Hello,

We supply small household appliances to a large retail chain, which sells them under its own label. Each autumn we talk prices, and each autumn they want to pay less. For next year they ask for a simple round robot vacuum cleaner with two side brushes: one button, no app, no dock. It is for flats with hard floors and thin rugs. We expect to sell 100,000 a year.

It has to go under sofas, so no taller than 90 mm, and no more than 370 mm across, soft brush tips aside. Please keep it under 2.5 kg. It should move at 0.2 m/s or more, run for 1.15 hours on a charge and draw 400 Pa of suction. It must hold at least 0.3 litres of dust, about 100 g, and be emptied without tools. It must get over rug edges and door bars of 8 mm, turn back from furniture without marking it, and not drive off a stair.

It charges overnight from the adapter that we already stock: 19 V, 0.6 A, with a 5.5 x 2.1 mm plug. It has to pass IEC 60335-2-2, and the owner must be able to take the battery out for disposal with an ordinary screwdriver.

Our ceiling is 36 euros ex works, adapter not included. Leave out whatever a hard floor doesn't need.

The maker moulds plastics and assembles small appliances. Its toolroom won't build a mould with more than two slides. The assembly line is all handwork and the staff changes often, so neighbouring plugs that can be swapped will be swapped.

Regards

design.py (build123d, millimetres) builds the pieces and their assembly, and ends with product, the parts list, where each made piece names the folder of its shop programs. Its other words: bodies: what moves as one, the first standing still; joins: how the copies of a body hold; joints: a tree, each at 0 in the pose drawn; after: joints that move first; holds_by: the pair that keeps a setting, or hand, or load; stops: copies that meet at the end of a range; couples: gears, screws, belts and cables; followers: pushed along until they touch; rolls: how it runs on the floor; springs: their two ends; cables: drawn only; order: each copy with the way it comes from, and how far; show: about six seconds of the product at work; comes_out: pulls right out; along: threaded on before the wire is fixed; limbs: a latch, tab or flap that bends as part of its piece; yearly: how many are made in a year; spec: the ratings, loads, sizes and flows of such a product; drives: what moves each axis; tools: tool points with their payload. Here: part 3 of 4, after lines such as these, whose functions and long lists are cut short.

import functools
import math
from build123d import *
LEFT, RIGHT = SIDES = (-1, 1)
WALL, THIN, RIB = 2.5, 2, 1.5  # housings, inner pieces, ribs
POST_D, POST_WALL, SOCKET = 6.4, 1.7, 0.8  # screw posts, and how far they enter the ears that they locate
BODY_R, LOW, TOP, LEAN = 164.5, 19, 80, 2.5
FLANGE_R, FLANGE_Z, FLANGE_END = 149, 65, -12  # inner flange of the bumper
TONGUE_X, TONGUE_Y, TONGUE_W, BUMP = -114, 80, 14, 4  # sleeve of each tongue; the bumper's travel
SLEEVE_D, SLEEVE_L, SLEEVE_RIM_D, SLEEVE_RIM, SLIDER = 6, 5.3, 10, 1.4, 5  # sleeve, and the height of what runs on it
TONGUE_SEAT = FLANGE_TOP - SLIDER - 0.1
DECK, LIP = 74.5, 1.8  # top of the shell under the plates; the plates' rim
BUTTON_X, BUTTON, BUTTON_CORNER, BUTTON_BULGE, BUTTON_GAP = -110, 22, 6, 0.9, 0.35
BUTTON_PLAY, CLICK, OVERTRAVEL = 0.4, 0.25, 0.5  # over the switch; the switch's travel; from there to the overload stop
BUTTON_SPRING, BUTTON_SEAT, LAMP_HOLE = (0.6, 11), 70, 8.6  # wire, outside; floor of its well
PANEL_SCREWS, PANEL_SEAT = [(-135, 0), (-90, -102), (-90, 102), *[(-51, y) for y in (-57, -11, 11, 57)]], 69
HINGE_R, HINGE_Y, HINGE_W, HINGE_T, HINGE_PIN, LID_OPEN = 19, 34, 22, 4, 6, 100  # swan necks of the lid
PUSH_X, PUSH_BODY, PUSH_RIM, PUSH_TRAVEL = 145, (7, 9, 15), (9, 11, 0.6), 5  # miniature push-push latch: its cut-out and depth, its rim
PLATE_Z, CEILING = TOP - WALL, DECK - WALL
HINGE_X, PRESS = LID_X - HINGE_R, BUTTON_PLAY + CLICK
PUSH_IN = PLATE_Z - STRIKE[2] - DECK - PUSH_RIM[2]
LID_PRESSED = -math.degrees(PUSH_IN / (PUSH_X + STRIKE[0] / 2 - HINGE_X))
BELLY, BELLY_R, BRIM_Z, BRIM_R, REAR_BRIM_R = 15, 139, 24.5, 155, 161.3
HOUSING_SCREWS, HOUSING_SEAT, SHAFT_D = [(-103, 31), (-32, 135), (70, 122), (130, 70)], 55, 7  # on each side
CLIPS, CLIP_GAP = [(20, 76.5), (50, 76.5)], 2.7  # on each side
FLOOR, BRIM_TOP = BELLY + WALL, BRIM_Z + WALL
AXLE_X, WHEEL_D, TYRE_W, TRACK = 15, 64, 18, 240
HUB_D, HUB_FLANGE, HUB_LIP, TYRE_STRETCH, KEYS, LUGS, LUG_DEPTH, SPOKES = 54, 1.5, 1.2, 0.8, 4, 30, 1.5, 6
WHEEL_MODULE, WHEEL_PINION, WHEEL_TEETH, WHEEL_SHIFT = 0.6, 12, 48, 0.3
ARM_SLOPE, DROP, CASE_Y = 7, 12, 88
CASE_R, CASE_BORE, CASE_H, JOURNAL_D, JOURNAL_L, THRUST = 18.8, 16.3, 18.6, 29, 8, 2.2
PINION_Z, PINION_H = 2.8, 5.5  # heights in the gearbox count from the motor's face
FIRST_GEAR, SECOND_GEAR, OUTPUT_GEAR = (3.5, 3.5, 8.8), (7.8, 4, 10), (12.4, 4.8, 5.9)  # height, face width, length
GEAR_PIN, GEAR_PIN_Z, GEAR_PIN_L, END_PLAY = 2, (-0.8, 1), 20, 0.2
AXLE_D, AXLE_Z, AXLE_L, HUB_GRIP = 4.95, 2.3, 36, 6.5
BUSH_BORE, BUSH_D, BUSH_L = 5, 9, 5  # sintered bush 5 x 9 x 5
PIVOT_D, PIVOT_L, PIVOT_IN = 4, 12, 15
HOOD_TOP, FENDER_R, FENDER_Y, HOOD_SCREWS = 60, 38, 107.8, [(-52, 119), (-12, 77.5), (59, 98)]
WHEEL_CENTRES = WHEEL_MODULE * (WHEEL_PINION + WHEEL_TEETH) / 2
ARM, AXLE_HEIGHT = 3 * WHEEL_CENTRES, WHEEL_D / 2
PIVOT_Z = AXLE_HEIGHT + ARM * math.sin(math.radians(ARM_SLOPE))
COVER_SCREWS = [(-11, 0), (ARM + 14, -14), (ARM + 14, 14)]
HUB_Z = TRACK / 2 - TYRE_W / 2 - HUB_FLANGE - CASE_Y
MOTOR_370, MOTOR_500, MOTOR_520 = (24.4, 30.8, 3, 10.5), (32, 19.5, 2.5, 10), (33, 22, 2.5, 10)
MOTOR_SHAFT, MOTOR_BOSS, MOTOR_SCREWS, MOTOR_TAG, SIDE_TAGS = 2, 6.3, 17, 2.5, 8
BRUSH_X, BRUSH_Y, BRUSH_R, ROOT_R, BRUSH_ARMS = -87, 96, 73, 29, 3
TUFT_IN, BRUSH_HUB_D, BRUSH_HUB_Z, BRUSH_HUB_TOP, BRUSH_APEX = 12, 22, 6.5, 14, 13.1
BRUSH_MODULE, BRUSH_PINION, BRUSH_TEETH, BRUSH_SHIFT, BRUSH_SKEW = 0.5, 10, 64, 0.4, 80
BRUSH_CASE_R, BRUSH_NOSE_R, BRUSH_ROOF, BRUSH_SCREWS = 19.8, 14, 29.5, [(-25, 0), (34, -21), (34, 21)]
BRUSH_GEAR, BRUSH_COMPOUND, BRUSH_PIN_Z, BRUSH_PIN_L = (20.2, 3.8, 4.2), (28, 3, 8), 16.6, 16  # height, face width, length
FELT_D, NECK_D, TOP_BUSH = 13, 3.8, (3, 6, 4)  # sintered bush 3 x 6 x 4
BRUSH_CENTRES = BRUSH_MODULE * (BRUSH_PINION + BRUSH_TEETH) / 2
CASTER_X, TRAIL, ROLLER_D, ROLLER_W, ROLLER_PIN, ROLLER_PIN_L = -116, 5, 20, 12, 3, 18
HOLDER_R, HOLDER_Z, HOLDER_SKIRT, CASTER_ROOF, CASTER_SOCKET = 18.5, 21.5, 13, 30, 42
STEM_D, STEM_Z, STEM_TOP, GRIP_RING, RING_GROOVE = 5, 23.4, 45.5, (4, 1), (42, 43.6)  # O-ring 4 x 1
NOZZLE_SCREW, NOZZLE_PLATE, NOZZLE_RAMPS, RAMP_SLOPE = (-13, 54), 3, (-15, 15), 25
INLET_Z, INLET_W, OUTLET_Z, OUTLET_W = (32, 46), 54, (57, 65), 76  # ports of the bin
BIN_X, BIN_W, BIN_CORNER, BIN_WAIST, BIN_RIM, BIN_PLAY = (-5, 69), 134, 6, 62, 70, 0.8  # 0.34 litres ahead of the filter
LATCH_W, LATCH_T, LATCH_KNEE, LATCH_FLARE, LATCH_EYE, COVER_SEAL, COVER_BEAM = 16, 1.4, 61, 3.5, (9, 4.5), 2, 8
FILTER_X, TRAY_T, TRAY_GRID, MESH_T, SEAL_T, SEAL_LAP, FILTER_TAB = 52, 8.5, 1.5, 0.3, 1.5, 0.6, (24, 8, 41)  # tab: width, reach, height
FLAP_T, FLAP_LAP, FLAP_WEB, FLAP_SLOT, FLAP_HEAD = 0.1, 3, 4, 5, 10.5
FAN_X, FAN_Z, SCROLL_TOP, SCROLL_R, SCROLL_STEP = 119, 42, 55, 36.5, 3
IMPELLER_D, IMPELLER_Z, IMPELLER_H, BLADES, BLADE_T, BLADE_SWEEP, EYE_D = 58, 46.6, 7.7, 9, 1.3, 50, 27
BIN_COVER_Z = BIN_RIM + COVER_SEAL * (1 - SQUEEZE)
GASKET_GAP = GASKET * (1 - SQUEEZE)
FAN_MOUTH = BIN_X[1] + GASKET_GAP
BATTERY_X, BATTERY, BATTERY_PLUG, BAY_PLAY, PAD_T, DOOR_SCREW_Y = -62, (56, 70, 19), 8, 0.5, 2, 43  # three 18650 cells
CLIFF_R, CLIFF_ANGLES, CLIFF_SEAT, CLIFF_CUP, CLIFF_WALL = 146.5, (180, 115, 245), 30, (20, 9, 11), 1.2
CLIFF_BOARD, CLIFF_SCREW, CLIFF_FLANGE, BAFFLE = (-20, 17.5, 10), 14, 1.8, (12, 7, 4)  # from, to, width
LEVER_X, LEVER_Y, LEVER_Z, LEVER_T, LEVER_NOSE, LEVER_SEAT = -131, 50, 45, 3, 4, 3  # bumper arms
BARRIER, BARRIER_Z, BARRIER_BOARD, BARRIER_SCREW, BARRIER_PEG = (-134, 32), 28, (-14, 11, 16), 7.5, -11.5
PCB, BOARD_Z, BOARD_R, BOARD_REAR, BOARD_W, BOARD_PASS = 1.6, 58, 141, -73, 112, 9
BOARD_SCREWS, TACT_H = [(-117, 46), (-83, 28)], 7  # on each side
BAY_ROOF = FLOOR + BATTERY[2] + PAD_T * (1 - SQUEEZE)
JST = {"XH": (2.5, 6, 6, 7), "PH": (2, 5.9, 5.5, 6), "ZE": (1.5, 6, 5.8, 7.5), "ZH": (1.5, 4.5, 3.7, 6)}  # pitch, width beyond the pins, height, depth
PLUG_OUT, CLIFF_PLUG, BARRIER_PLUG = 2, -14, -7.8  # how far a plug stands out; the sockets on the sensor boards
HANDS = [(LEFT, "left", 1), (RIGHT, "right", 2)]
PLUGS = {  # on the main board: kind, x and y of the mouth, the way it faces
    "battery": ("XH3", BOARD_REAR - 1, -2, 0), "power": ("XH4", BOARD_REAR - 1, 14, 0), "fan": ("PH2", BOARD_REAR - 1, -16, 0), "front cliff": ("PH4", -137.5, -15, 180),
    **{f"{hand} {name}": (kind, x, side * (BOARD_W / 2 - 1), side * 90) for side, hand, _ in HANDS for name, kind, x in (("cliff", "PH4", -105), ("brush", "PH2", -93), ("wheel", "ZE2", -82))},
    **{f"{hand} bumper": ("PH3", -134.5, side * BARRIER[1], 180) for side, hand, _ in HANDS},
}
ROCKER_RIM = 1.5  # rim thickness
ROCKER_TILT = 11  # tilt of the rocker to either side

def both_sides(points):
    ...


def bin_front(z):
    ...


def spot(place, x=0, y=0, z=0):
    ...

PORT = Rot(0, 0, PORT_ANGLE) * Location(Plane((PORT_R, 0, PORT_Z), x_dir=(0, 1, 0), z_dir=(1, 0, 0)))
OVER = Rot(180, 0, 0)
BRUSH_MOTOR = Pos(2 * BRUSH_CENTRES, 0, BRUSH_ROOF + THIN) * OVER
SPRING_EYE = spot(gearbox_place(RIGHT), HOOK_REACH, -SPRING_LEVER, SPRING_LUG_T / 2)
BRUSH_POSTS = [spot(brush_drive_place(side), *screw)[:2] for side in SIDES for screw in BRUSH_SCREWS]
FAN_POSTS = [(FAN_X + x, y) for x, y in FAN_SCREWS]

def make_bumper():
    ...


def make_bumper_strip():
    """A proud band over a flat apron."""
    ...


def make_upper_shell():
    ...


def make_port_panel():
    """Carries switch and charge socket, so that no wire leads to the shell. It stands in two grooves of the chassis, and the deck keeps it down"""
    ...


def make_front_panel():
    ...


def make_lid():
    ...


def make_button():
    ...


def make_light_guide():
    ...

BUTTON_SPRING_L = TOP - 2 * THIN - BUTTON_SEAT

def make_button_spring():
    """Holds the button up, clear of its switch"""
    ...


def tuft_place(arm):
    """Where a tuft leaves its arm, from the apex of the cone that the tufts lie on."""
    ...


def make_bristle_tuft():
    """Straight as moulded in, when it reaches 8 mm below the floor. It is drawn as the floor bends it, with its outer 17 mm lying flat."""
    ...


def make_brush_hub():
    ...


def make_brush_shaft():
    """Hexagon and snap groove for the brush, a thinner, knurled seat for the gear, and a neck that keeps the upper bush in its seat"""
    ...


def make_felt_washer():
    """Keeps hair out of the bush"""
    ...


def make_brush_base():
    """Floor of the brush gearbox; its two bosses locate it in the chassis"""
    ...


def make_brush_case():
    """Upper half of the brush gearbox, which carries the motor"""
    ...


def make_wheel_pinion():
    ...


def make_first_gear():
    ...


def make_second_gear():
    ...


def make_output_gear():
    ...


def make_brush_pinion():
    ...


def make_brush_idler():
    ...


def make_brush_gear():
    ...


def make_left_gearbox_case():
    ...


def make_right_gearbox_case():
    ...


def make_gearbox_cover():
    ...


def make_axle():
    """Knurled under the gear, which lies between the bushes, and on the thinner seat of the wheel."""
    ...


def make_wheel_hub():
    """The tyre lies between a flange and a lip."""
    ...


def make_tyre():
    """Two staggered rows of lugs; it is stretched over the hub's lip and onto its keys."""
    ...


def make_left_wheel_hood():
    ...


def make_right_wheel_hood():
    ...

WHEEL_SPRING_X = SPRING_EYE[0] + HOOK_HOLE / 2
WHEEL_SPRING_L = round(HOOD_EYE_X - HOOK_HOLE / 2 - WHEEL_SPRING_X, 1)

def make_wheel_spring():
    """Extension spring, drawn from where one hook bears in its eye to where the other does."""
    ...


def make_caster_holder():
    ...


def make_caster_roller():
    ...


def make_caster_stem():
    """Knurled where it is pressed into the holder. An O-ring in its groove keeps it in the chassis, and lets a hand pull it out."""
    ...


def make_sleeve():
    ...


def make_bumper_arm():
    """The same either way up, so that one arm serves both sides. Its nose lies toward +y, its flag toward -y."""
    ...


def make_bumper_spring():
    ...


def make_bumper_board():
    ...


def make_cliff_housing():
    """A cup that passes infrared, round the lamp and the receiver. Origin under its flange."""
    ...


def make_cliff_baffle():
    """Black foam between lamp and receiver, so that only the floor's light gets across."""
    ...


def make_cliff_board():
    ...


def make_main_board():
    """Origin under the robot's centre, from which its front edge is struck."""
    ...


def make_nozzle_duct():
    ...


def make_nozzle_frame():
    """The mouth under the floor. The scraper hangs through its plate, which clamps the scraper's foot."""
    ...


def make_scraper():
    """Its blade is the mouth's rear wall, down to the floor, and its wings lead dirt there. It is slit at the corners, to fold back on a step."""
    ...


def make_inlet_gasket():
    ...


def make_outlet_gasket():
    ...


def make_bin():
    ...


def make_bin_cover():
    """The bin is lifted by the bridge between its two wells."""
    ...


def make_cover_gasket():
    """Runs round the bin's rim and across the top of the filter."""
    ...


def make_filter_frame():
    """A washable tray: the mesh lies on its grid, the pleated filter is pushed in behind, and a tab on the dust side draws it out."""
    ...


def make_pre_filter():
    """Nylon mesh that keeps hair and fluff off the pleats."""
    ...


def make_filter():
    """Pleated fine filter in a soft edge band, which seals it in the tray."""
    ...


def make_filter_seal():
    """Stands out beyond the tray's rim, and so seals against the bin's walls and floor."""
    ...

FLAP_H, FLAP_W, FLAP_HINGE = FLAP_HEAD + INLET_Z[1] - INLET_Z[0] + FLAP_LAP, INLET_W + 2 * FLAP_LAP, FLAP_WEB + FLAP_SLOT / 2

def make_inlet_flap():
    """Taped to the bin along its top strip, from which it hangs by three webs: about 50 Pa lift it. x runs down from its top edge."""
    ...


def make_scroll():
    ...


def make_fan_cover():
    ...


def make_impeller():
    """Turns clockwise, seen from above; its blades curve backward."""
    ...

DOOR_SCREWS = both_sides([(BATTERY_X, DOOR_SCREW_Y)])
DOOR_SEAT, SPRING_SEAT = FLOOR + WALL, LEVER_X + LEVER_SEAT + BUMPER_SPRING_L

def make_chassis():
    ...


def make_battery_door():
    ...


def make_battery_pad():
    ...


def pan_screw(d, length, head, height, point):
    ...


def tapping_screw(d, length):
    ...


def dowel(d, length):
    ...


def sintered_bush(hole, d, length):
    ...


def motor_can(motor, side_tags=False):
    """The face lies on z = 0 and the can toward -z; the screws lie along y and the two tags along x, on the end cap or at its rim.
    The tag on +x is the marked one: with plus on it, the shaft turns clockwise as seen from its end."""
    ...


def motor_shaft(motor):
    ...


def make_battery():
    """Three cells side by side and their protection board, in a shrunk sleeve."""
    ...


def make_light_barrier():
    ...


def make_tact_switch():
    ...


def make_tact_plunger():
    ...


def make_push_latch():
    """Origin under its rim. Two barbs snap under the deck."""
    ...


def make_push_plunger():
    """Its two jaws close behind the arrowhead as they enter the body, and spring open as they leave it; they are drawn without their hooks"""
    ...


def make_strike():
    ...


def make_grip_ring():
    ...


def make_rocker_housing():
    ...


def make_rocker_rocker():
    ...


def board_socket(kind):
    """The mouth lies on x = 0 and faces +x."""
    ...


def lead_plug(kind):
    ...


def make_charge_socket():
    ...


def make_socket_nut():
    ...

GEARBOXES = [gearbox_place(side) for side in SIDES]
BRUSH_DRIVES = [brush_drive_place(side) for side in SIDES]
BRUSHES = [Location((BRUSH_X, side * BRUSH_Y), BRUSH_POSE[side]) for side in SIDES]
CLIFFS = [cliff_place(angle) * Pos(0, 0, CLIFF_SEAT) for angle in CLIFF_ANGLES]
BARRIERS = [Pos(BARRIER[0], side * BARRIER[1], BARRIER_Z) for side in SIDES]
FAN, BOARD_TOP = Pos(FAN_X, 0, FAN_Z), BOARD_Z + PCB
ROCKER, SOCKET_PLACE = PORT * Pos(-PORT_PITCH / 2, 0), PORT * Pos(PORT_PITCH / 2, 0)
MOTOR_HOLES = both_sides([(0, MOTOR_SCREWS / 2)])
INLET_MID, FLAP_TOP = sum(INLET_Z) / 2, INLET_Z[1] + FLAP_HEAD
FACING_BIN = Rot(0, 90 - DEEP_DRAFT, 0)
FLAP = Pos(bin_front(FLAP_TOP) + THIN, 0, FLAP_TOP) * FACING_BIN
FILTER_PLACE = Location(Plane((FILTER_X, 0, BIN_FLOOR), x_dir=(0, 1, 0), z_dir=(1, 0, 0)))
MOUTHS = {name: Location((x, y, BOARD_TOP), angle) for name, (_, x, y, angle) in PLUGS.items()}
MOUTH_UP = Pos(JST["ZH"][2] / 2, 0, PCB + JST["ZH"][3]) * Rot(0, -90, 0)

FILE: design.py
CLIFF_MOUTHS = [place * Pos(CLIFF_PLUG, 0, CLIFF_FLANGE) * Rot(0, 0, 90) * MOUTH_UP for place in CLIFFS]
BARRIER_MOUTHS = [place * Pos(BARRIER_PLUG, 0) * MOUTH_UP for place in BARRIERS]
CONNECTORS = {  # of each kind: where they lie, and on which board
    **{kind: [(MOUTHS[name], "Main board-1") for name in PLUGS if PLUGS[name][0] == kind] for kind in ("XH3", "XH4", "PH2", "PH3", "PH4", "ZE2")},
    "ZH3": [(place, f"Bumper sensor board-{k + 1}") for k, place in enumerate(BARRIER_MOUTHS)],
    "ZH4": [(place, f"Cliff sensor board-{k + 1}") for k, place in enumerate(CLIFF_MOUTHS)],
}
PACK_MOUTH = Pos(BATTERY_X + BATTERY_PLUG + JST["XH"][2] / 2, 0, FLOOR + BATTERY[2] + JST["XH"][3]) * Rot(0, -90, 0)
CONNECTORS["XH3"].append((PACK_MOUTH, "Battery-1"))

if __name__ == "__main__":
    screw, long_screw, small_screw, short_screw = tapping_screw(2.9, 9.5), tapping_screw(2.9, 13), tapping_screw(2.2, 9.5), tapping_screw(2.2, 6.5)
    m3, m2_5 = pan_screw(3, 5, 5.6, 2.4, False), pan_screw(2.5, 5, 5, 2.1, False)
    can_370, shaft_370, can_500, shaft_500 = motor_can(MOTOR_370), motor_shaft(MOTOR_370), motor_can(MOTOR_500), motor_shaft(MOTOR_500)
    bush, top_bush, sleeve = sintered_bush(BUSH_BORE, BUSH_D, BUSH_L), sintered_bush(*TOP_BUSH), make_sleeve()
    gear_pin, pivot_pin, idler_pin = dowel(GEAR_PIN, GEAR_PIN_L), dowel(PIVOT_D, PIVOT_L), dowel(GEAR_PIN, BRUSH_PIN_L)
    cover, axle, hub, tyre, wheel_spring = make_gearbox_cover(), make_axle(), make_wheel_hub(), make_tyre(), make_wheel_spring()
    wheel_pinion, first_gear, second_gear, output_gear = make_wheel_pinion(), make_first_gear(), make_second_gear(), make_output_gear()
    brush_base, brush_case, brush_shaft, felt, brush_hub, tuft = make_brush_base(), make_brush_case(), make_brush_shaft(), make_felt_washer(), make_brush_hub(), make_bristle_tuft()
    brush_pinion, brush_idler, brush_gear = make_brush_pinion(), make_brush_idler(), make_brush_gear()
    bumper_arm, bumper_spring, bumper_board, barrier = make_bumper_arm(), make_bumper_spring(), make_bumper_board(), make_light_barrier()
    cliff_housing, cliff_baffle, cliff_board = make_cliff_housing(), make_cliff_baffle(), make_cliff_board()
    sockets, plugs = {kind: board_socket(kind) for kind in CONNECTORS}, {kind: lead_plug(kind) for kind in CONNECTORS}
    assembly = Compound(children=[
        Location() * make_chassis(),  # Chassis-1
        Location() * make_upper_shell(),  # Upper shell-1
        *[Pos(x, y, HOUSING_SEAT - WALL) * OVER * long_screw for x, y in both_sides(HOUSING_SCREWS)],  # Housing screw
        Location() * make_front_panel(),  # Front panel-1
        *[Pos(x, y, PANEL_SEAT - WALL) * OVER * screw for x, y in PANEL_SCREWS],  # Panel screw
        Location() * make_lid(),  # Lid-1
        Pos(PUSH_X, 0, DECK) * make_push_latch(),  # Lid latch-1
        Pos(PUSH_X, 0, DECK) * make_push_plunger(),  # Lid latch plunger-1
        Pos(PUSH_X, 0, PLATE_Z) * make_strike(),  # Lid latch strike-1
        Pos(BUTTON_X, 0, BUTTON_SEAT) * make_button_spring(),  # Button spring-1
        Pos(BUTTON_X, 0) * make_button(),  # Button-1
        Pos(BUTTON_X, 0) * make_light_guide(),  # Light guide-1
        Location() * make_bumper(),  # Bumper-1
        Location() * make_bumper_strip(),  # Bumper strip-1
        *[Pos(LEVER_X, side * LEVER_Y, LEVER_Z) * Rot(90 - 90 * side, 0, 0) * bumper_arm for side in SIDES],  # Bumper arm
        *[Pos(LEVER_X + LEVER_SEAT, side * TONGUE_Y, LEVER_Z) * Rot(0, 90, 0) * bumper_spring for side in SIDES],  # Bumper spring
        *[Pos(LEVER_X, side * LEVER_Y, LEVER_Z - SLIDER / 2 - 0.1) * sleeve for side in SIDES],  # Sleeve
        *[Pos(TONGUE_X, side * TONGUE_Y, TONGUE_SEAT) * sleeve for side in SIDES],  # Sleeve
        *[Pos(LEVER_X, side * LEVER_Y, LEVER_Z - SLIDER / 2 - 0.1 + SLEEVE_L + SLEEVE_RIM) * long_screw for side in SIDES],  # Sleeve screw
        *[Pos(TONGUE_X, side * TONGUE_Y, TONGUE_SEAT + SLEEVE_L + SLEEVE_RIM) * long_screw for side in SIDES],  # Sleeve screw
        *[place * bumper_board for place in BARRIERS],  # Bumper sensor board
        *[place * Pos(0, 0, PCB) * barrier for place in BARRIERS],  # Light barrier
        *[place * Pos(BARRIER_SCREW, 0, PCB) * short_screw for place in BARRIERS],  # Bumper sensor screw
        *[place * cliff_housing for place in CLIFFS],  # Cliff sensor housing
        *[place * Pos(BAFFLE[2] / 2, 0, CLIFF_WALL - CLIFF_CUP[2]) * Rot(0, -90, 0) * cliff_baffle for place in CLIFFS],  # Cliff sensor baffle
        *[place * Pos(0, 0, CLIFF_FLANGE) * cliff_board for place in CLIFFS],  # Cliff sensor board

        *[place * Pos(CLIFF_SCREW, 0, CLIFF_FLANGE + PCB) * small_screw for place in CLIFFS],  # Cliff sensor screw
        GEARBOXES[0] * make_left_gearbox_case(),  # Left gearbox case-1
        GEARBOXES[1] * make_right_gearbox_case(),  # Right gearbox case-1
        *[place * cover for place in GEARBOXES],  # Gearbox cover
        *[place * Pos(x, y, CASE_H + THIN) * small_screw for place in GEARBOXES for x, y in COVER_SCREWS],  # Gearbox screw
        *[place * can_370 for place in GEARBOXES],  # Wheel motor
        *[place * shaft_370 for place in GEARBOXES],  # Wheel motor shaft
        *[place * Pos(x, y, THIN) * m3 for place in GEARBOXES for x, y in MOTOR_HOLES],  # Wheel motor screw
        *[place * Pos(0, 0, PINION_Z + PINION_H) * OVER * wheel_pinion for place in GEARBOXES],  # Wheel pinion
        *[place * Pos(WHEEL_CENTRES, 0, FIRST_GEAR[0]) * first_gear for place in GEARBOXES],  # First gear
        *[place * Pos(2 * WHEEL_CENTRES, 0, SECOND_GEAR[0]) * second_gear for place in GEARBOXES],  # Second gear
        *[place * Pos(ARM, 0, OUTPUT_GEAR[0]) * output_gear for place in GEARBOXES],  # Output gear
        *[place * Pos((k + 1) * WHEEL_CENTRES, 0, z) * gear_pin for place in GEARBOXES for k, z in enumerate(GEAR_PIN_Z)],  # Gear pin
        *[place * Pos(0, 0, PIVOT_IN) * pivot_pin for place in GEARBOXES],  # Pivot pin
        *[place * Pos(ARM, 0, z) * bush for place in GEARBOXES for z in (THIN, CASE_H)],  # Axle bush
        *[place * Pos(ARM, 0, AXLE_Z) * axle for place in GEARBOXES],  # Axle
        *[place * Pos(ARM, 0, HUB_Z) * hub for place in GEARBOXES],  # Wheel hub
        *[place * Pos(ARM, 0, HUB_Z + HUB_FLANGE) * tyre for place in GEARBOXES],  # Tyre
        Location() * make_left_wheel_hood(),  # Left wheel hood-1
        Location() * make_right_wheel_hood(),  # Right wheel hood-1
        *[Pos(x, y, PIVOT_Z + SOCKET + THIN) * screw for x, y in both_sides(HOOD_SCREWS)],  # Hood screw
        *[Pos(WHEEL_SPRING_X, side * SPRING_EYE[1], SPRING_EYE[2]) * Rot(0, 90, 0) * wheel_spring for side in SIDES],  # Wheel spring
        *[place * brush_base for place in BRUSH_DRIVES],  # Brush gearbox base
        *[place * brush_case for place in BRUSH_DRIVES],  # Brush gearbox case
        *[Pos(x, y, BRUSH_ROOF + THIN) * screw for x, y in BRUSH_POSTS],  # Brush drive screw
        *[place * BRUSH_MOTOR * can_500 for place in BRUSH_DRIVES],  # Brush motor
        *[place * BRUSH_MOTOR * shaft_500 for place in BRUSH_DRIVES],  # Brush motor shaft
        *[place * BRUSH_MOTOR * Pos(x, y, THIN) * m2_5 for place in BRUSH_DRIVES for x, y in MOTOR_HOLES],  # Brush motor screw
        *[place * BRUSH_MOTOR * Pos(0, 0, PINION_Z + PINION_H) * OVER * brush_pinion for place in BRUSH_DRIVES],  # Brush pinion
        *[place * Pos(BRUSH_CENTRES, 0, BRUSH_COMPOUND[0]) * OVER * brush_idler for place in BRUSH_DRIVES],  # Brush compound gear
        *[place * Pos(BRUSH_CENTRES, 0, BRUSH_PIN_Z) * idler_pin for place in BRUSH_DRIVES],  # Brush gear pin
        *[place * Pos(0, 0, BRUSH_GEAR[0]) * brush_gear for place in BRUSH_DRIVES],  # Brush gear
        *[place * Pos(0, 0, BELLY) * bush for place in BRUSH_DRIVES],  # Brush bush
        *[place * Pos(0, 0, BRUSH_ROOF) * top_bush for place in BRUSH_DRIVES],  # Brush top bush
        *[place * brush_shaft for place in BRUSHES],  # Brush shaft
        *[place * Pos(0, 0, BRUSH_HUB_TOP) * felt for place in BRUSHES],  # Felt washer
        *[place * Pos(0, 0, BRUSH_APEX) * brush_hub for place in BRUSHES],  # Brush hub
        *[place * Pos(0, 0, BRUSH_APEX) * tuft_place(arm) * tuft for place in BRUSHES for arm in range(BRUSH_ARMS)],  # Bristle tuft
        Pos(CASTER_X, 0) * make_caster_holder(),  # Caster holder-1
        Pos(CASTER_X, 0) * make_caster_stem(),  # Caster stem-1
        Pos(CASTER_X, 0, CASTER_SOCKET + GRIP_RING[1] / 2 + 0.1) * make_grip_ring(),  # Caster ring-1
        Pos(CASTER_X + TRAIL, 0, ROLLER_D / 2) * Rot(90, 0, 0) * make_caster_roller(),  # Caster roller-1
        Pos(CASTER_X + TRAIL, ROLLER_PIN_L / 2, ROLLER_D / 2) * Rot(90, 0, 0) * dowel(ROLLER_PIN, ROLLER_PIN_L),  # Caster pin-1
        Location() * make_nozzle_duct(),  # Nozzle duct-1
        Location() * make_nozzle_frame(),  # Nozzle frame-1
        Location() * make_scraper(),  # Scraper-1
        *[Pos(x, y, BELLY - THIN) * OVER * long_screw for x, y in both_sides([NOZZLE_SCREW])],  # Nozzle screw
        Pos(bin_front(INLET_MID) - GASKET_GAP, 0, INLET_MID) * FACING_BIN * make_inlet_gasket(),  # Inlet gasket-1
        Location() * make_bin(),  # Bin-1
        Location() * make_bin_cover(),  # Bin cover-1
        Pos(0, 0, BIN_COVER_Z - COVER_SEAL) * make_cover_gasket(),  # Cover gasket-1
        FLAP * make_inlet_flap(),  # Inlet flap-1
        FILTER_PLACE * make_filter_frame(),  # Filter frame-1
        FILTER_PLACE * Pos(0, 0, TRAY_GRID) * make_pre_filter(),  # Pre-filter-1
        FILTER_PLACE * Pos(0, 0, TRAY_GRID + MESH_T) * make_filter(),  # Filter-1
        FILTER_PLACE * Pos(0, 0, TRAY_T) * make_filter_seal(),  # Filter seal-1
        Pos(FAN_MOUTH, 0, sum(OUTLET_Z) / 2) * Rot(0, -90, 0) * make_outlet_gasket(),  # Fan gasket-1
        Pos(FAN_X, 0) * make_scroll(),  # Fan scroll-1
        Pos(FAN_X, 0) * make_fan_cover(),  # Fan cover-1
        Pos(FAN_X, 0, IMPELLER_Z) * make_impeller(),  # Impeller-1
        FAN * motor_can(MOTOR_520, side_tags=True),  # Fan motor-1
        FAN * motor_shaft(MOTOR_520),  # Fan motor shaft-1
        *[FAN * Pos(x, y, THIN) * m2_5 for x, y in MOTOR_HOLES],  # Fan motor screw
        *[Pos(x, y, FAN_Z + THIN) * screw for x, y in FAN_POSTS],  # Fan screw
        Pos(BATTERY_X, 0, FLOOR) * make_battery(),  # Battery-1
        Pos(BATTERY_X, 0, BAY_ROOF - PAD_T) * make_battery_pad(),  # Battery pad-1
        Location() * make_battery_door(),  # Battery door-1
        *[Pos(x, y, BELLY + 2.8) * OVER * screw for x, y in DOOR_SCREWS],  # Door screw
        Pos(0, 0, BOARD_Z) * make_main_board(),  # Main board-1
        *[Pos(x, y, BOARD_TOP) * screw for x, y in both_sides(BOARD_SCREWS)],  # Board screw
        Pos(BUTTON_X, 0, BOARD_TOP) * make_tact_switch(),  # Start switch-1
        Pos(BUTTON_X, 0, BOARD_TOP) * make_tact_plunger(),  # Start switch plunger-1
        PORT * make_port_panel(),  # Port panel-1
        ROCKER * make_rocker_housing(),  # Main switch-1
        ROCKER * make_rocker_rocker(),  # Main switch rocker-1
        SOCKET_PLACE * make_charge_socket(),  # Charge socket-1
        SOCKET_PLACE * Pos(0, 0, -THIN - 4) * make_socket_nut(),  # Socket nut-1
        *[place * sockets["XH3"] for place, _ in CONNECTORS["XH3"]],  # Socket XH3
        *[place * plugs["XH3"] for place, _ in CONNECTORS["XH3"]],  # Plug XH3
        *[place * sockets["XH4"] for place, _ in CONNECTORS["XH4"]],  # Socket XH4
        *[place * plugs["XH4"] for place, _ in CONNECTORS["XH4"]],  # Plug XH4
        *[place * sockets["PH2"] for place, _ in CONNECTORS["PH2"]],  # Socket PH2
        *[place * plugs["PH2"] for place, _ in CONNECTORS["PH2"]],  # Plug PH2
        *[place * sockets["PH3"] for place, _ in CONNECTORS["PH3"]],  # Socket PH3
        *[place * plugs["PH3"] for place, _ in CONNECTORS["PH3"]],  # Plug PH3
        *[place * sockets["PH4"] for place, _ in CONNECTORS["PH4"]],  # Socket PH4
        *[place * plugs["PH4"] for place, _ in CONNECTORS["PH4"]],  # Plug PH4
        *[place * sockets["ZE2"] for place, _ in CONNECTORS["ZE2"]],  # Socket ZE2
        *[place * plugs["ZE2"] for place, _ in CONNECTORS["ZE2"]],  # Plug ZE2
        *[place * sockets["ZH3"] for place, _ in CONNECTORS["ZH3"]],  # Socket ZH3
        *[place * plugs["ZH3"] for place, _ in CONNECTORS["ZH3"]],  # Plug ZH3
        *[place * sockets["ZH4"] for place, _ in CONNECTORS["ZH4"]],  # Socket ZH4
        *[place * plugs["ZH4"] for place, _ in CONNECTORS["ZH4"]],  # Plug ZH4
    ])


# ---------------------------------------------------------------- product

UP, DOWN, AHEAD, BACK, ACROSS = [0, 0, 1], [0, 0, -1], [-1, 0, 0], [1, 0, 0], [0, 1, 0]
SATIN, GLOSS, INNER = "#2b2b2d plastic", "#3c3c3f plastic", "#242426 plastic"


def facing(place, **way):
    return list(Vector(spot(place, **way)) - place.position)


def made(folder, material, finish, **more):
    return {"folder": folder, "material": material, "finish": finish, **more}


def bought(name, material, finish, grams, **more):
    return {"bought": name, "material": material, "finish": finish, "grams": grams, **more}


def motor_pieces(piece, name, motor, pitch, grams):
    threads = [{"male": False, "d": motor[2], "pitch": pitch, "from": [x, y, 0], "to": [x, y, -4.5]} for x, y in MOTOR_HOLES]
    return {piece: bought(name, "steel", "zinc steel", grams, threads=threads), f"{piece} shaft": bought(name, "steel", "steel", 0.4)}


def copies(piece, count, group=1):
    """The names of the group-th run of count copies."""
    return [f"{piece}-{k + 1}" for k in range((group - 1) * count, group * count)]


def put(names, way=None, travel=40):
    return {"put": [names] if isinstance(names, str) else names, **({"from": way, "travel": travel} if way else {})}


def hinge(name, on, at, axis, **more):
    return {"name": name, "type": "hinge", "on": on, "moves": name, "at": list(at), "axis": axis, **more}


def cable(d, finish, points, last="chassis"):
    points = [Vector(*p) for p in points]
    ways = [(points[min(k + 1, len(points) - 1)] - p).normalized() + (p - points[max(k - 1, 0)]).normalized() if 0 < k < len(points) - 1
            else points[1] - p if k == 0 else p - points[-2] for k, p in enumerate(points)]
    return {"d": d, "finish": finish, "through": [[last if p is points[-1] else "chassis", list(p), list(way.normalized())] for p, way in zip(points, ways)]}


def from_plug(name):
    return [spot(MOUTHS[name], PLUG_OUT + x, 0, 3) for x in (0, 3)]


def into_plug(mouth, pins, series="ZH"):
    """The last points of each wire at an upright plug."""
    pitch, _, high, _ = JST[series]
    return [[spot(mouth, PLUG_OUT + x, (k - (pins - 1) / 2) * pitch, high / 2) for x in (5, 0)] for k in range(pins)]


def connectors(part, board):
    """The sockets or plugs of one board, each with the way it faces."""
    return [(f"{part} {kind}-{k + 1}", facing(place, x=1)) for kind, places in CONNECTORS.items() for k, (place, on) in enumerate(places) if on == board]


def sockets_on(board):
    return put([name for name, _ in connectors("Socket", board)], UP)


ONE_WAY_LEAD = ("black", "red")  # on pins 2 and 1 of a brush or fan socket: the switched return and the motor rail


def loom(d, way, ends, last="chassis", colours=("red", "black", "white", "yellow")):
    """Single wires side by side along one way, each with its own last points."""
    way, wires = [Vector(*p) for p in way], []
    for k, (colour, end) in enumerate(zip(colours, ends)):
        points = []
        for i, p in enumerate(way):
            ahead = (way[min(i + 1, len(way) - 1)] - way[max(i - 1, 0)]).normalized()
            beside = ahead.cross(Vector(UP)).normalized()
            points.append(p + beside * (d + 0.1) * (k % 2 - 0.5) + beside.cross(ahead) * (d + 0.1) * (k // 2))
        wires.append(cable(d, f"{colour} plastic", [*points, *end], last))
    return wires


def tag(place, motor, side, behind=0):
    return spot(place, side * motor[0] / 3, 0, -motor[1] - MOTOR_TAG + 0.5 - behind)


def along_bin(side):
    """Between the lid's hinges, over the nozzle duct, down beside the bin and through the clips that pinch it."""
    return [(x, side * y, z) for x, y, z in ((-58, 13, 59.5), (-42, 12, 57), (-30, 20, 56), (-17, 45, 55), (-13, 61, 45), (-10, 66, 31), (-3, 72, 22.5), (9, CLIPS[0][1], 20),
                                             *[(x, y, 20) for x, y in CLIPS], (64, CLIPS[0][1], 20))]


def side_cables(side, hand, n):
    at = lambda *points: [(x, side * y, z) for x, y, z in points]
    motor, brush = GEARBOXES[n - 1], BRUSH_DRIVES[n - 1] * BRUSH_MOTOR
    cliff, barrier = CLIFF_MOUTHS[1 if side == RIGHT else 2], BARRIER_MOUTHS[n - 1]
    wheel_ends = [[*at((-54, 52, 44), (-49.5, 51.5, 40.5)), tag(motor, MOTOR_370, -1)], [*at((-50, 49, 44), (-40, 48, 41), (-33, 50, 38)), tag(motor, MOTOR_370, 1)]]
    brush_ends = [[*at((-88, 72, 55.5)), tag(brush, MOTOR_500, -1)], [*at((-90.5, 70.5, 56.5), (-86, 68.5, 54.7), (-84.5, 62, 54.5), (-83, 54, 54)), tag(brush, MOTOR_500, 1)]]
    if side == LEFT:  # its lead is crossed, so that both brushes sweep inward
        brush_ends.reverse()
    return [*loom(1.2, [*from_plug(f"{hand} wheel"), *at((-76, 66, 61), (-65, 65, 56), (-57, 56, 49))], wheel_ends, f"{hand} gearbox"),
            *loom(1.2, [*from_plug(f"{hand} brush"), *at((-93, 66, 60))], brush_ends, colours=ONE_WAY_LEAD),
            *loom(0.9, [*from_plug(f"{hand} cliff"), *at((-103, 70, 59), (-99, 88, 55), (-88, 112, 55))], into_plug(cliff, 4)),
            *loom(0.9, [*from_plug(f"{hand} bumper"), *at((-145, BARRIER[1], 56))], into_plug(barrier, 3))]


def side_bodies(side, hand, n):
    return {f"{hand} gearbox": [f"{hand.title()} gearbox case-1", f"Gearbox cover-{n}", f"Wheel motor-{n}", f"Pivot pin-{n}", *copies("Gearbox screw", 3, n),
                                *copies("Wheel motor screw", 2, n), *copies("Gear pin", 2, n), *copies("Axle bush", 2, n)],
            f"{hand} wheel": [f"Axle-{n}", f"Output gear-{n}", f"Wheel hub-{n}", f"Tyre-{n}"],
            f"{hand} second gear": [f"Second gear-{n}"], f"{hand} first gear": [f"First gear-{n}"], f"{hand} wheel rotor": [f"Wheel motor shaft-{n}", f"Wheel pinion-{n}"],
            f"{hand} brush": [f"Brush shaft-{n}", f"Brush gear-{n}", f"Brush hub-{n}", f"Felt washer-{n}", *copies("Bristle tuft", BRUSH_ARMS, n)],
            f"{hand} brush compound": [f"Brush compound gear-{n}"], f"{hand} brush rotor": [f"Brush motor shaft-{n}", f"Brush pinion-{n}"],
            f"{hand} bumper arm": [f"Bumper arm-{n}"]}


def side_joints(side, hand, n):
    box, drive, gearbox = GEARBOXES[n - 1], BRUSH_DRIVES[n - 1], f"{hand} gearbox"
    return [{**hinge(f"{hand} suspension", "chassis", spot(box), ACROSS, range=[0, DROP], lifted=True), "moves": gearbox},
            hinge(f"{hand} wheel", gearbox, spot(box, ARM, 0, TRACK / 2 - CASE_Y), ACROSS),
            hinge(f"{hand} second gear", gearbox, spot(box, 2 * WHEEL_CENTRES, 0, SECOND_GEAR[0]), ACROSS),
            hinge(f"{hand} first gear", gearbox, spot(box, WHEEL_CENTRES, 0, FIRST_GEAR[0]), ACROSS),
            hinge(f"{hand} wheel rotor", gearbox, spot(box), ACROSS),
            hinge(f"{hand} brush", "chassis", spot(drive, z=FLOOR), [0, 0, side]),
            hinge(f"{hand} brush compound", "chassis", spot(drive, BRUSH_CENTRES, 0, BRUSH_COMPOUND[0]), [0, 0, side]),
            hinge(f"{hand} brush rotor", "chassis", spot(drive * BRUSH_MOTOR), [0, 0, side]),
            hinge(f"{hand} bumper arm", "chassis", (LEVER_X, side * LEVER_Y, LEVER_Z), [0, 0, -side], range=[0, 8])]


def side_couples(side, hand, n):
    mesh = lambda follows, drive, ratio, a, b: {"follows": f"{hand} {follows}", "drive": f"{hand} {drive}", "ratio": -ratio, "between": [f"{a}-{n}", f"{b}-{n}"]}
    wheel, brush = WHEEL_TEETH / WHEEL_PINION, BRUSH_TEETH / BRUSH_PINION
    return [mesh("second gear", "wheel", wheel, "Second gear", "Output gear"), mesh("first gear", "second gear", wheel, "First gear", "Second gear"),
            mesh("wheel rotor", "first gear", wheel, "Wheel pinion", "First gear"),
            mesh("brush compound", "brush", brush, "Brush compound gear", "Brush gear"), mesh("brush rotor", "brush compound", brush, "Brush pinion", "Brush compound gear")]


def side_joins(side, hand, n):
    case, (inner, outer) = f"{hand.title()} gearbox case-1", copies("Axle bush", 2, n)
    pressed = [("Wheel pinion", "Wheel motor shaft"), ("Output gear", "Axle"), ("Wheel hub", "Axle"), ("Pivot pin", "Gearbox cover"),
               ("Brush pinion", "Brush motor shaft"), ("Brush gear", "Brush shaft"), ("Brush bush", "Brush gearbox base"), ("Brush gear pin", "Brush gearbox base"),
               ("Brush top bush", "Brush gearbox case")]
    return [*[[f"{a}-{n}", f"{b}-{n}", "press"] for a, b in pressed], *[[part, case, "press"] for part in (inner, *copies("Gear pin", 2, n))], [outer, f"Gearbox cover-{n}", "press"],
            [f"Tyre-{n}", f"Wheel hub-{n}", "snap"], [f"Brush hub-{n}", f"Brush shaft-{n}", "snap"],
            *[[f"Brush hub-{n}", tuft, "overmould"] for tuft in copies("Bristle tuft", BRUSH_ARMS, n)],
            [f"Light barrier-{n}", f"Bumper sensor board-{n}", "solder"]]


def side_springs(side, hand, n):
    y, z = side * SPRING_EYE[1], SPRING_EYE[2]
    return [{"copy": f"Wheel spring-{n}", "from": [f"{hand} gearbox", [WHEEL_SPRING_X, y, z]], "to": ["chassis", [WHEEL_SPRING_X + WHEEL_SPRING_L, y, z]]},
            {"copy": f"Bumper spring-{n}", "from": [f"{hand} bumper arm", [LEVER_X + LEVER_SEAT, side * TONGUE_Y, LEVER_Z]], "to": ["chassis", [SPRING_SEAT, side * TONGUE_Y, LEVER_Z]]}]


def side_groups(side, hand, n):
    out, back, (inner, outer) = [0, side, 0], [0, -side, 0], copies("Axle bush", 2, n)
    group = lambda name, *steps: {"group": f"{hand} {name}", "steps": list(steps)}
    return [group("axle", put(f"Axle-{n}"), put(f"Output gear-{n}", back)),
            group("cover", put(f"Gearbox cover-{n}"), put(outer, back), put(f"Pivot pin-{n}", out)),
            group("wheel", put(f"Wheel hub-{n}"), put(f"Tyre-{n}", out)),
            group("wheel module", put(f"{hand.title()} gearbox case-1"), put([inner, *copies("Gear pin", 2, n)], out), put([f"Wheel motor-{n}", f"Wheel motor shaft-{n}"], back),
                  put(copies("Wheel motor screw", 2, n), out), put(f"Wheel pinion-{n}", out), put(f"First gear-{n}", out), put(f"Second gear-{n}", out), put(f"@{hand} axle", out),
                  put(f"@{hand} cover", out), put(copies("Gearbox screw", 3, n), out), put(f"@{hand} wheel", out)),
            group("brush head", put(f"Brush gearbox case-{n}"), put(f"Brush top bush-{n}", DOWN), put([f"Brush motor-{n}", f"Brush motor shaft-{n}"], UP), put(copies("Brush motor screw", 2, n), DOWN), put(f"Brush pinion-{n}", DOWN)),
            group("brush shaft", put(f"Brush shaft-{n}"), put(f"Felt washer-{n}", UP)),
            group("brush drive", put(f"Brush gearbox base-{n}"), put([f"Brush bush-{n}", f"Brush gear pin-{n}"], UP), put(f"@{hand} brush shaft", DOWN), put(f"Brush gear-{n}", UP),
                  put(f"Brush compound gear-{n}", UP), put(f"@{hand} brush head", UP)),
            # The tufts aren't pushed in: they lie in the mould, and the hub is shot round them
            group("brush", put(f"Brush hub-{n}"), *[put(tuft, facing(BRUSHES[n - 1] * tuft_place(arm), x=1)) for arm, tuft in enumerate(copies("Bristle tuft", BRUSH_ARMS, n))]),
            group("bumper sensor", put(f"Bumper sensor board-{n}"), put(f"Light barrier-{n}", UP), sockets_on(f"Bumper sensor board-{n}")),
            group("bumper arm", put(f"Bumper arm-{n}"), put(f"Bumper spring-{n}", BACK))]


def each_side(entries):
    return [entry for hand in HANDS for entry in entries(*hand)]


def pair(name):
    return [f"@{hand} {name}" for _, hand, _ in HANDS]


BATTERY_SLACK = [(-58, -5, 59), (-46, -8, 51), (-35, -9, 46), (-27, -3, 46), (-29, 5, 48), (-37, 6, 53), (-45, 3, 57), (-51, 0.5, 55.5)]  # lets the pack come out to be unplugged
OUT_OF_PORT = facing(PORT, z=1)
BOARDS = [*copies("Cliff sensor board", 3), *copies("Bumper sensor board", 2), "Main board-1"]
TACT = "tactile switch 6 x 6 x 7, surface mount, 1.6 N"
HOSTS = [*BOARDS, "Battery-1"]
PUSH_LATCH = "miniature push-push latch with gripping jaws, snap-in, cut-out 9 x 7, trips at 1.2 mm and 3 N, 5 mm travel, with arrowhead strike"
MAIN_SWITCH = "rectangular rocker switch 15 x 10.5, cut-out 13.5 x 8.5, 1-pole, 3 A"

product = {
    "name": "Round robot vacuum cleaner",
    "yearly": 100000,
    "pieces": {
        "Chassis": made("chassis", "ABS", INNER),
        "Upper shell": made("upper_shell", "ABS", SATIN),
        "Port panel": made("port_panel", "ABS", SATIN),
        "Front panel": made("front_panel", "ABS", GLOSS),
        "Lid": made("lid", "ABS", GLOSS),
        "Button": made("button", "ABS", GLOSS),
        "Light guide": made("light_guide", "PC", "white plastic"),
        "Button spring": made("button_spring", "spring steel", "steel"),
        "Bumper": made("bumper", "ABS", SATIN),
        "Bumper strip": made("bumper_strip", "rubber EPDM", "#303032 rubber"),
        "Bumper arm": made("bumper_arm", "acetal (POM)", "black plastic"),
        "Bumper spring": made("bumper_spring", "spring steel", "steel"),
        "Sleeve": made("sleeve", "PA6", "white plastic"),
        "Bumper sensor board": made("bumper_board", "FR4", "#1d6b3a plastic"),
        "Cliff sensor housing": made("cliff_housing", "PC", "clear"),  # dyed so that only infrared passes
        "Cliff sensor baffle": made("cliff_baffle", "foam", "black foam"),
        "Cliff sensor board": made("cliff_board", "FR4", "#1d6b3a plastic"),
        "Main board": made("main_board", "FR4", "#1d6b3a plastic"),
        "Left gearbox case": made("left_gearbox_case", "ABS", INNER),
        "Right gearbox case": made("right_gearbox_case", "ABS", INNER),
        "Gearbox cover": made("gearbox_cover", "ABS", INNER),
        "Wheel pinion": made("wheel_pinion", "acetal (POM)", "white plastic"),
        "First gear": made("first_gear", "PA6", "#e8e0c8 plastic"),
        "Second gear": made("second_gear", "acetal (POM)", "white plastic"),
        "Output gear": made("output_gear", "PA6", "#e8e0c8 plastic"),
        "Axle": made("axle", "cold-heading steel C10C", "zinc steel"),
        "Wheel hub": made("wheel_hub", "acetal (POM)", "black plastic"),
        "Tyre": made("tyre", "TPE", "#38383a rubber"),
        "Left wheel hood": made("left_wheel_hood", "ABS", INNER),
        "Right wheel hood": made("right_wheel_hood", "ABS", INNER),
        "Wheel spring": made("wheel_spring", "spring steel", "steel"),
        "Brush gearbox base": made("brush_base", "ABS", INNER),
        "Brush gearbox case": made("brush_case", "ABS", INNER),
        "Brush pinion": made("brush_pinion", "acetal (POM)", "white plastic"),
        "Brush compound gear": made("brush_idler", "PA6", "#e8e0c8 plastic"),
        "Brush gear": made("brush_gear", "acetal (POM)", "white plastic"),
        "Brush shaft": made("brush_shaft", "cold-heading steel C10C", "zinc steel"),
        "Felt washer": made("felt_washer", "felt", "grey felt"),
        "Brush hub": made("brush_hub", "TPU", "#e08a1e plastic"),
        "Caster holder": made("caster_holder", "acetal (POM)", "black plastic"),
        "Caster roller": made("caster_roller", "PA6", "#38383a plastic"),
        "Caster stem": made("caster_stem", "cold-heading steel C10C", "zinc steel"),
        "Nozzle duct": made("nozzle_duct", "ABS", INNER),
        "Nozzle frame": made("nozzle_frame", "ABS", INNER),
        "Scraper": made("scraper", "rubber EPDM", "#55555a rubber"),
        "Inlet gasket": made("inlet_gasket", "foam", "#404040 foam"),
        "Bin": made("bin", "ABS", "clear"),  # bin and cover are of the clear grade, MABS
        "Bin cover": made("bin_cover", "ABS", "clear"),
        "Cover gasket": made("cover_gasket", "foam", "#404040 foam"),
        "Inlet flap": made("inlet_flap", "PET", "clear", flexible=True),
        "Filter frame": made("filter_frame", "ABS", "#8a8a8e plastic"),
        "Pre-filter": made("pre_filter", "fabric", "grey fabric"),
        "Filter seal": made("filter_seal", "foam", "#404040 foam"),
        "Filter": bought("pleated fine filter pack E11 (HEPA type), melt-blown fleece with edge band, 123 x 46.5 x 6.5", "felt", "white felt", 4),
        "Fan gasket": made("outlet_gasket", "foam", "#404040 foam"),
        "Fan scroll": made("scroll", "ABS", INNER),
        "Fan cover": made("fan_cover", "ABS", INNER),
        "Impeller": made("impeller", "acetal (POM)", "#d8d8d8 plastic"),
        "Battery door": made("battery_door", "ABS", INNER),
        "Battery pad": made("battery_pad", "foam", "#404040 foam"),
        **motor_pieces("Wheel motor", "small brushed DC motor 370, 12 V, 6500 rpm, 2 W, 0.9 A stalled, knurled shaft", MOTOR_370, 0.5, 52),
        **motor_pieces("Brush motor", "small brushed DC motor 500, 12 V, 5600 rpm, 1 W, 0.35 A stalled, clockwise, plus tag marked, knurled shaft", MOTOR_500, 0.45, 45),
        **motor_pieces("Fan motor", "vented carbon-brush DC motor 520, 12 V, 14000 rpm, 6 W, 2 A stalled, clockwise, plus tag marked, knurled shaft", MOTOR_520, 0.45, 62),
        "Battery": bought("lithium-ion battery pack 3 x 18650, 11.1 V 1500 mAh, with protection board and thermistor", "lithium cells", "#2f6fc0 plastic", 140),
        "Bristle tuft": bought("nylon bristle bundle, 0.2 mm filaments, 3.2 x 57", "PA6", "#3a3a3c plastic", 0.4, flexible=True),
        "Light barrier": bought("slotted optical sensor ITR9608", "PC", "black plastic", 0.7),
        "Lid latch": bought(PUSH_LATCH, "acetal (POM)", "black plastic", 0.7),
        "Lid latch plunger": bought(PUSH_LATCH, "acetal (POM)", "black plastic", 0.4),
        "Lid latch strike": bought(PUSH_LATCH, "ABS", "black plastic", 0.15),
        "Start switch": bought(TACT, "PA6", "black plastic", 0.25),
        "Start switch plunger": bought(TACT, "acetal (POM)", "grey plastic", 0.06),
        "Main switch": bought(MAIN_SWITCH, "PA6", "black plastic", 1.4),
        "Main switch rocker": bought(MAIN_SWITCH, "PA6", "black plastic", 0.5),
        **{f"Socket {kind}": bought(f"JST {kind[:2]} board socket, {kind[-1]} pins, surface mount", "PA6", "#e8e0c8 plastic", 0.4) for kind in CONNECTORS},
        **{f"Plug {kind}": bought(f"JST {kind[:2]} keyed plug with {kind[-1]} crimp contacts", "PA6", "white plastic", 0.2) for kind in CONNECTORS},
        "Charge socket": {"bought": "JACK 5.5x2.1"},
        "Socket nut": {"bought": "ISO4035 M8x1"},
        **{name: bought("sintered bronze bush 5 x 9 x 5", "sintered bronze", "bronze", 1.5) for name in ("Axle bush", "Brush bush")},
        "Brush top bush": bought("sintered bronze bush 3 x 6 x 4", "sintered bronze", "bronze", 0.6),
        "Gear pin": {"bought": "ISO2338 2x20"},
        "Brush gear pin": {"bought": "ISO2338 2x16"},
        "Pivot pin": bought("knurled steel pin 4 x 12, knurled over half its length", "mild steel S235", "zinc steel", 1.2),
        "Caster pin": bought("knurled steel pin 3 x 18, knurled at one end", "mild steel S235", "zinc steel", 1),
        "Caster ring": {"bought": "ORING 4x1"},
        "Wheel motor screw": {"bought": "ISO7045 M3x5"},  # all motor screws carry a locking patch
        **{f"{name} screw": {"bought": "ISO7045 M2.5x5"} for name in ("Brush motor", "Fan motor")},
        **{f"{name} screw": {"bought": "TAPPING 2.9x9.5"} for name in ("Panel", "Hood", "Brush drive", "Fan", "Door", "Board")},
        **{f"{name} screw": {"bought": "TAPPING 2.9x13"} for name in ("Housing", "Sleeve", "Nozzle")},
        **{f"{name} screw": {"bought": "TAPPING 2.2x9.5"} for name in ("Gearbox", "Cliff sensor")},
        "Bumper sensor screw": {"bought": "TAPPING 2.2x6.5"},
    },
    "bodies": {
        "chassis": ["Chassis-1"],
        **side_bodies(*HANDS[0]), **side_bodies(*HANDS[1]),
        "caster swivel": ["Caster holder-1", "Caster stem-1", "Caster pin-1", "Caster ring-1"],
        "caster roller": ["Caster roller-1"],
        "fan": ["Fan motor shaft-1", "Impeller-1"],
        "bumper": ["Bumper-1", "Bumper strip-1"],
        "lid": ["Lid-1", "Lid latch strike-1"],
        "lid latch": ["Lid latch plunger-1"],
        "bin": ["Bin-1", "Bin cover-1", "Cover gasket-1", "Inlet flap-1", "Filter frame-1", "Pre-filter-1", "Filter-1", "Filter seal-1"],
        "button": ["Button-1", "Light guide-1"],
        "start switch": ["Start switch plunger-1"],
        "main switch": ["Main switch rocker-1"],
    },
    "joins": [
        # Shafts are knurled where they are pressed in. Bushes and gear pins are smooth, and each lies trapped between a shoulder and a gear, neck or cover.
        *each_side(side_joins),
        *[[socket, board, "solder"] for board in HOSTS for socket, _ in connectors("Socket", board)],
        *[[plug, plug.replace("Plug", "Socket"), "press"] for board in HOSTS for plug, _ in connectors("Plug", board)],
        *[[f"Cliff sensor baffle-{k}", f"Cliff sensor housing-{k}", "glue"] for k in (1, 2, 3)],
        ["Lid latch-1", "Upper shell-1", "snap"], ["Lid latch strike-1", "Lid-1", "glue"],
        ["Fan cover-1", "Fan scroll-1", "weld"],
        ["Bumper strip-1", "Bumper-1", "glue"], ["Light guide-1", "Button-1", "glue"],
        ["Caster stem-1", "Caster holder-1", "press"], ["Caster pin-1", "Caster holder-1", "press"],
        ["Impeller-1", "Fan motor shaft-1", "press"], ["Fan gasket-1", "Fan cover-1", "glue"], ["Inlet gasket-1", "Nozzle duct-1", "glue"],
        ["Bin cover-1", "Bin-1", "snap"], ["Cover gasket-1", "Bin cover-1", "glue"], ["Inlet flap-1", "Bin-1", "glue"],
        ["Pre-filter-1", "Filter frame-1", "glue"], ["Filter seal-1", "Filter frame-1", "glue"], ["Filter-1", "Filter frame-1", "press"],
        ["Battery pad-1", "Chassis-1", "glue"], ["Start switch-1", "Main board-1", "solder"], ["Main switch-1", "Port panel-1", "snap"],
    ],
    "joints": [
        *each_side(side_joints),
        hinge("caster swivel", "chassis", (CASTER_X, 0, CASTER_ROOF), UP),
        hinge("caster roller", "caster swivel", (CASTER_X + TRAIL, 0, ROLLER_D / 2), ACROSS),
        hinge("fan", "chassis", spot(FAN), DOWN),
        {"name": "bumper", "type": "slide", "on": "chassis", "moves": "bumper", "at": [TONGUE_X, 0, FLANGE_Z], "axis": BACK, "range": [0, BUMP]},
        hinge("lid", "chassis", (HINGE_X, 0, DECK), [0, -1, 0], range=[LID_PRESSED, LID_OPEN], holds_by=["Lid latch plunger-1", "Lid latch strike-1"]),  # open, it leans on its stop
        {"name": "lid latch", "type": "slide", "on": "chassis", "moves": "lid latch", "at": [PUSH_X, 0, DECK], "axis": UP, "range": [-PUSH_IN, PUSH_TRAVEL]},
        {"name": "bin", "type": "slide", "on": "chassis", "moves": "bin", "at": [sum(BIN_X) / 2, 0, FLOOR], "axis": UP, "range": [0, 70], "comes_out": True, "holds_by": "hand",
         "after": {"lid": LID_OPEN}},
        {"name": "button", "type": "slide", "on": "chassis", "moves": "button", "at": [BUTTON_X, 0, TOP], "axis": DOWN, "range": [0, PRESS]},
        {"name": "start switch", "type": "slide", "on": "chassis", "moves": "start switch", "at": [BUTTON_X, 0, BOARD_TOP + TACT_H], "axis": DOWN, "range": [0, CLICK]},
        hinge("main switch", "chassis", spot(ROCKER, z=ROCKER_RIM / 2), facing(PORT, y=1), range=[0, 2 * ROCKER_TILT], holds_by=["Main switch-1", "Main switch rocker-1"]),
    ],

    "limbs": [
        {"name": "inlet flap", "of": "Inlet flap-1", "box": [[FLAP_HINGE, -INLET_W, -1], [FLAP_H + 1, INLET_W, 1]], "at": list(spot(FLAP, FLAP_HINGE, 0, FLAP_T / 2)), "axis": [0, -1, 0], "range": [0, 60]},
    ],
    "stops": [
        *[{"joint": f"{hand} suspension", "at": at, "between": [f"{hand.title()} gearbox case-1", f"{hand.title()} wheel hood-1"]} for _, hand, _ in HANDS for at in (0, DROP)],
        *[{"joint": "bumper", "at": at, "between": ["Bumper-1", "Sleeve-3"]} for at in (0, BUMP)],
        {"joint": "lid", "at": LID_PRESSED, "between": ["Lid latch strike-1", "Lid latch-1"]}, {"joint": "lid", "at": LID_OPEN, "between": ["Lid-1", "Front panel-1"]},
        {"joint": "bin", "at": 0, "between": ["Bin-1", "Chassis-1"]},
        {"joint": "button", "at": 0, "between": ["Button-1", "Front panel-1"]}, {"joint": "button", "at": PRESS, "between": ["Light guide-1", "Start switch plunger-1"]},
    ],
    "couples": each_side(side_couples),
    "followers": [*[{"joint": f"{hand} bumper arm", "between": [f"Bumper arm-{n}", "Bumper-1"], "toward": -1} for _, hand, n in HANDS],
                  {"joint": "start switch", "between": ["Start switch plunger-1", "Light guide-1"], "toward": -1},
                  {"joint": "lid latch", "between": ["Lid latch plunger-1", "Lid latch strike-1"], "toward": 1}],
    "springs": [*each_side(side_springs), {"copy": "Button spring-1", "from": ["chassis", [BUTTON_X, 0, BUTTON_SEAT]], "to": ["button", [BUTTON_X, 0, BUTTON_SEAT + BUTTON_SPRING_L]]}],
    "rolls": {"along": AHEAD, "wheels": [["left wheel", "Tyre-1"], ["right wheel", "Tyre-2"], ["caster roller", "Caster roller-1"]]},
    # Wheel: 1.8 mN m rated, and 9 where the controller cuts off, x 64 x 0.73. Brush: 1.1 and 5.5 mN m, x 41 x 0.8. The fan sits on its motor's shaft.
    "drives": [
        *[{"joint": f"{hand} wheel", "by": [f"Wheel motor-{n}", f"Wheel motor shaft-{n}"], "rated": 0.08, "peak": 0.4, "speed": 490} for _, hand, n in HANDS],
        *[{"joint": f"{hand} brush", "by": [f"Brush motor-{n}", f"Brush motor shaft-{n}"], "rated": 0.035, "peak": 0.17, "speed": 720} for _, hand, n in HANDS],
        {"joint": "fan", "by": ["Fan motor-1", "Fan motor shaft-1"], "rated": 0.003, "peak": 0.014, "speed": 62000},
    ],
    "tools": [{"on": "Bin-1", "at": [sum(BIN_X) / 2, 0, INLET_MID], "payload_kg": 0.1}],
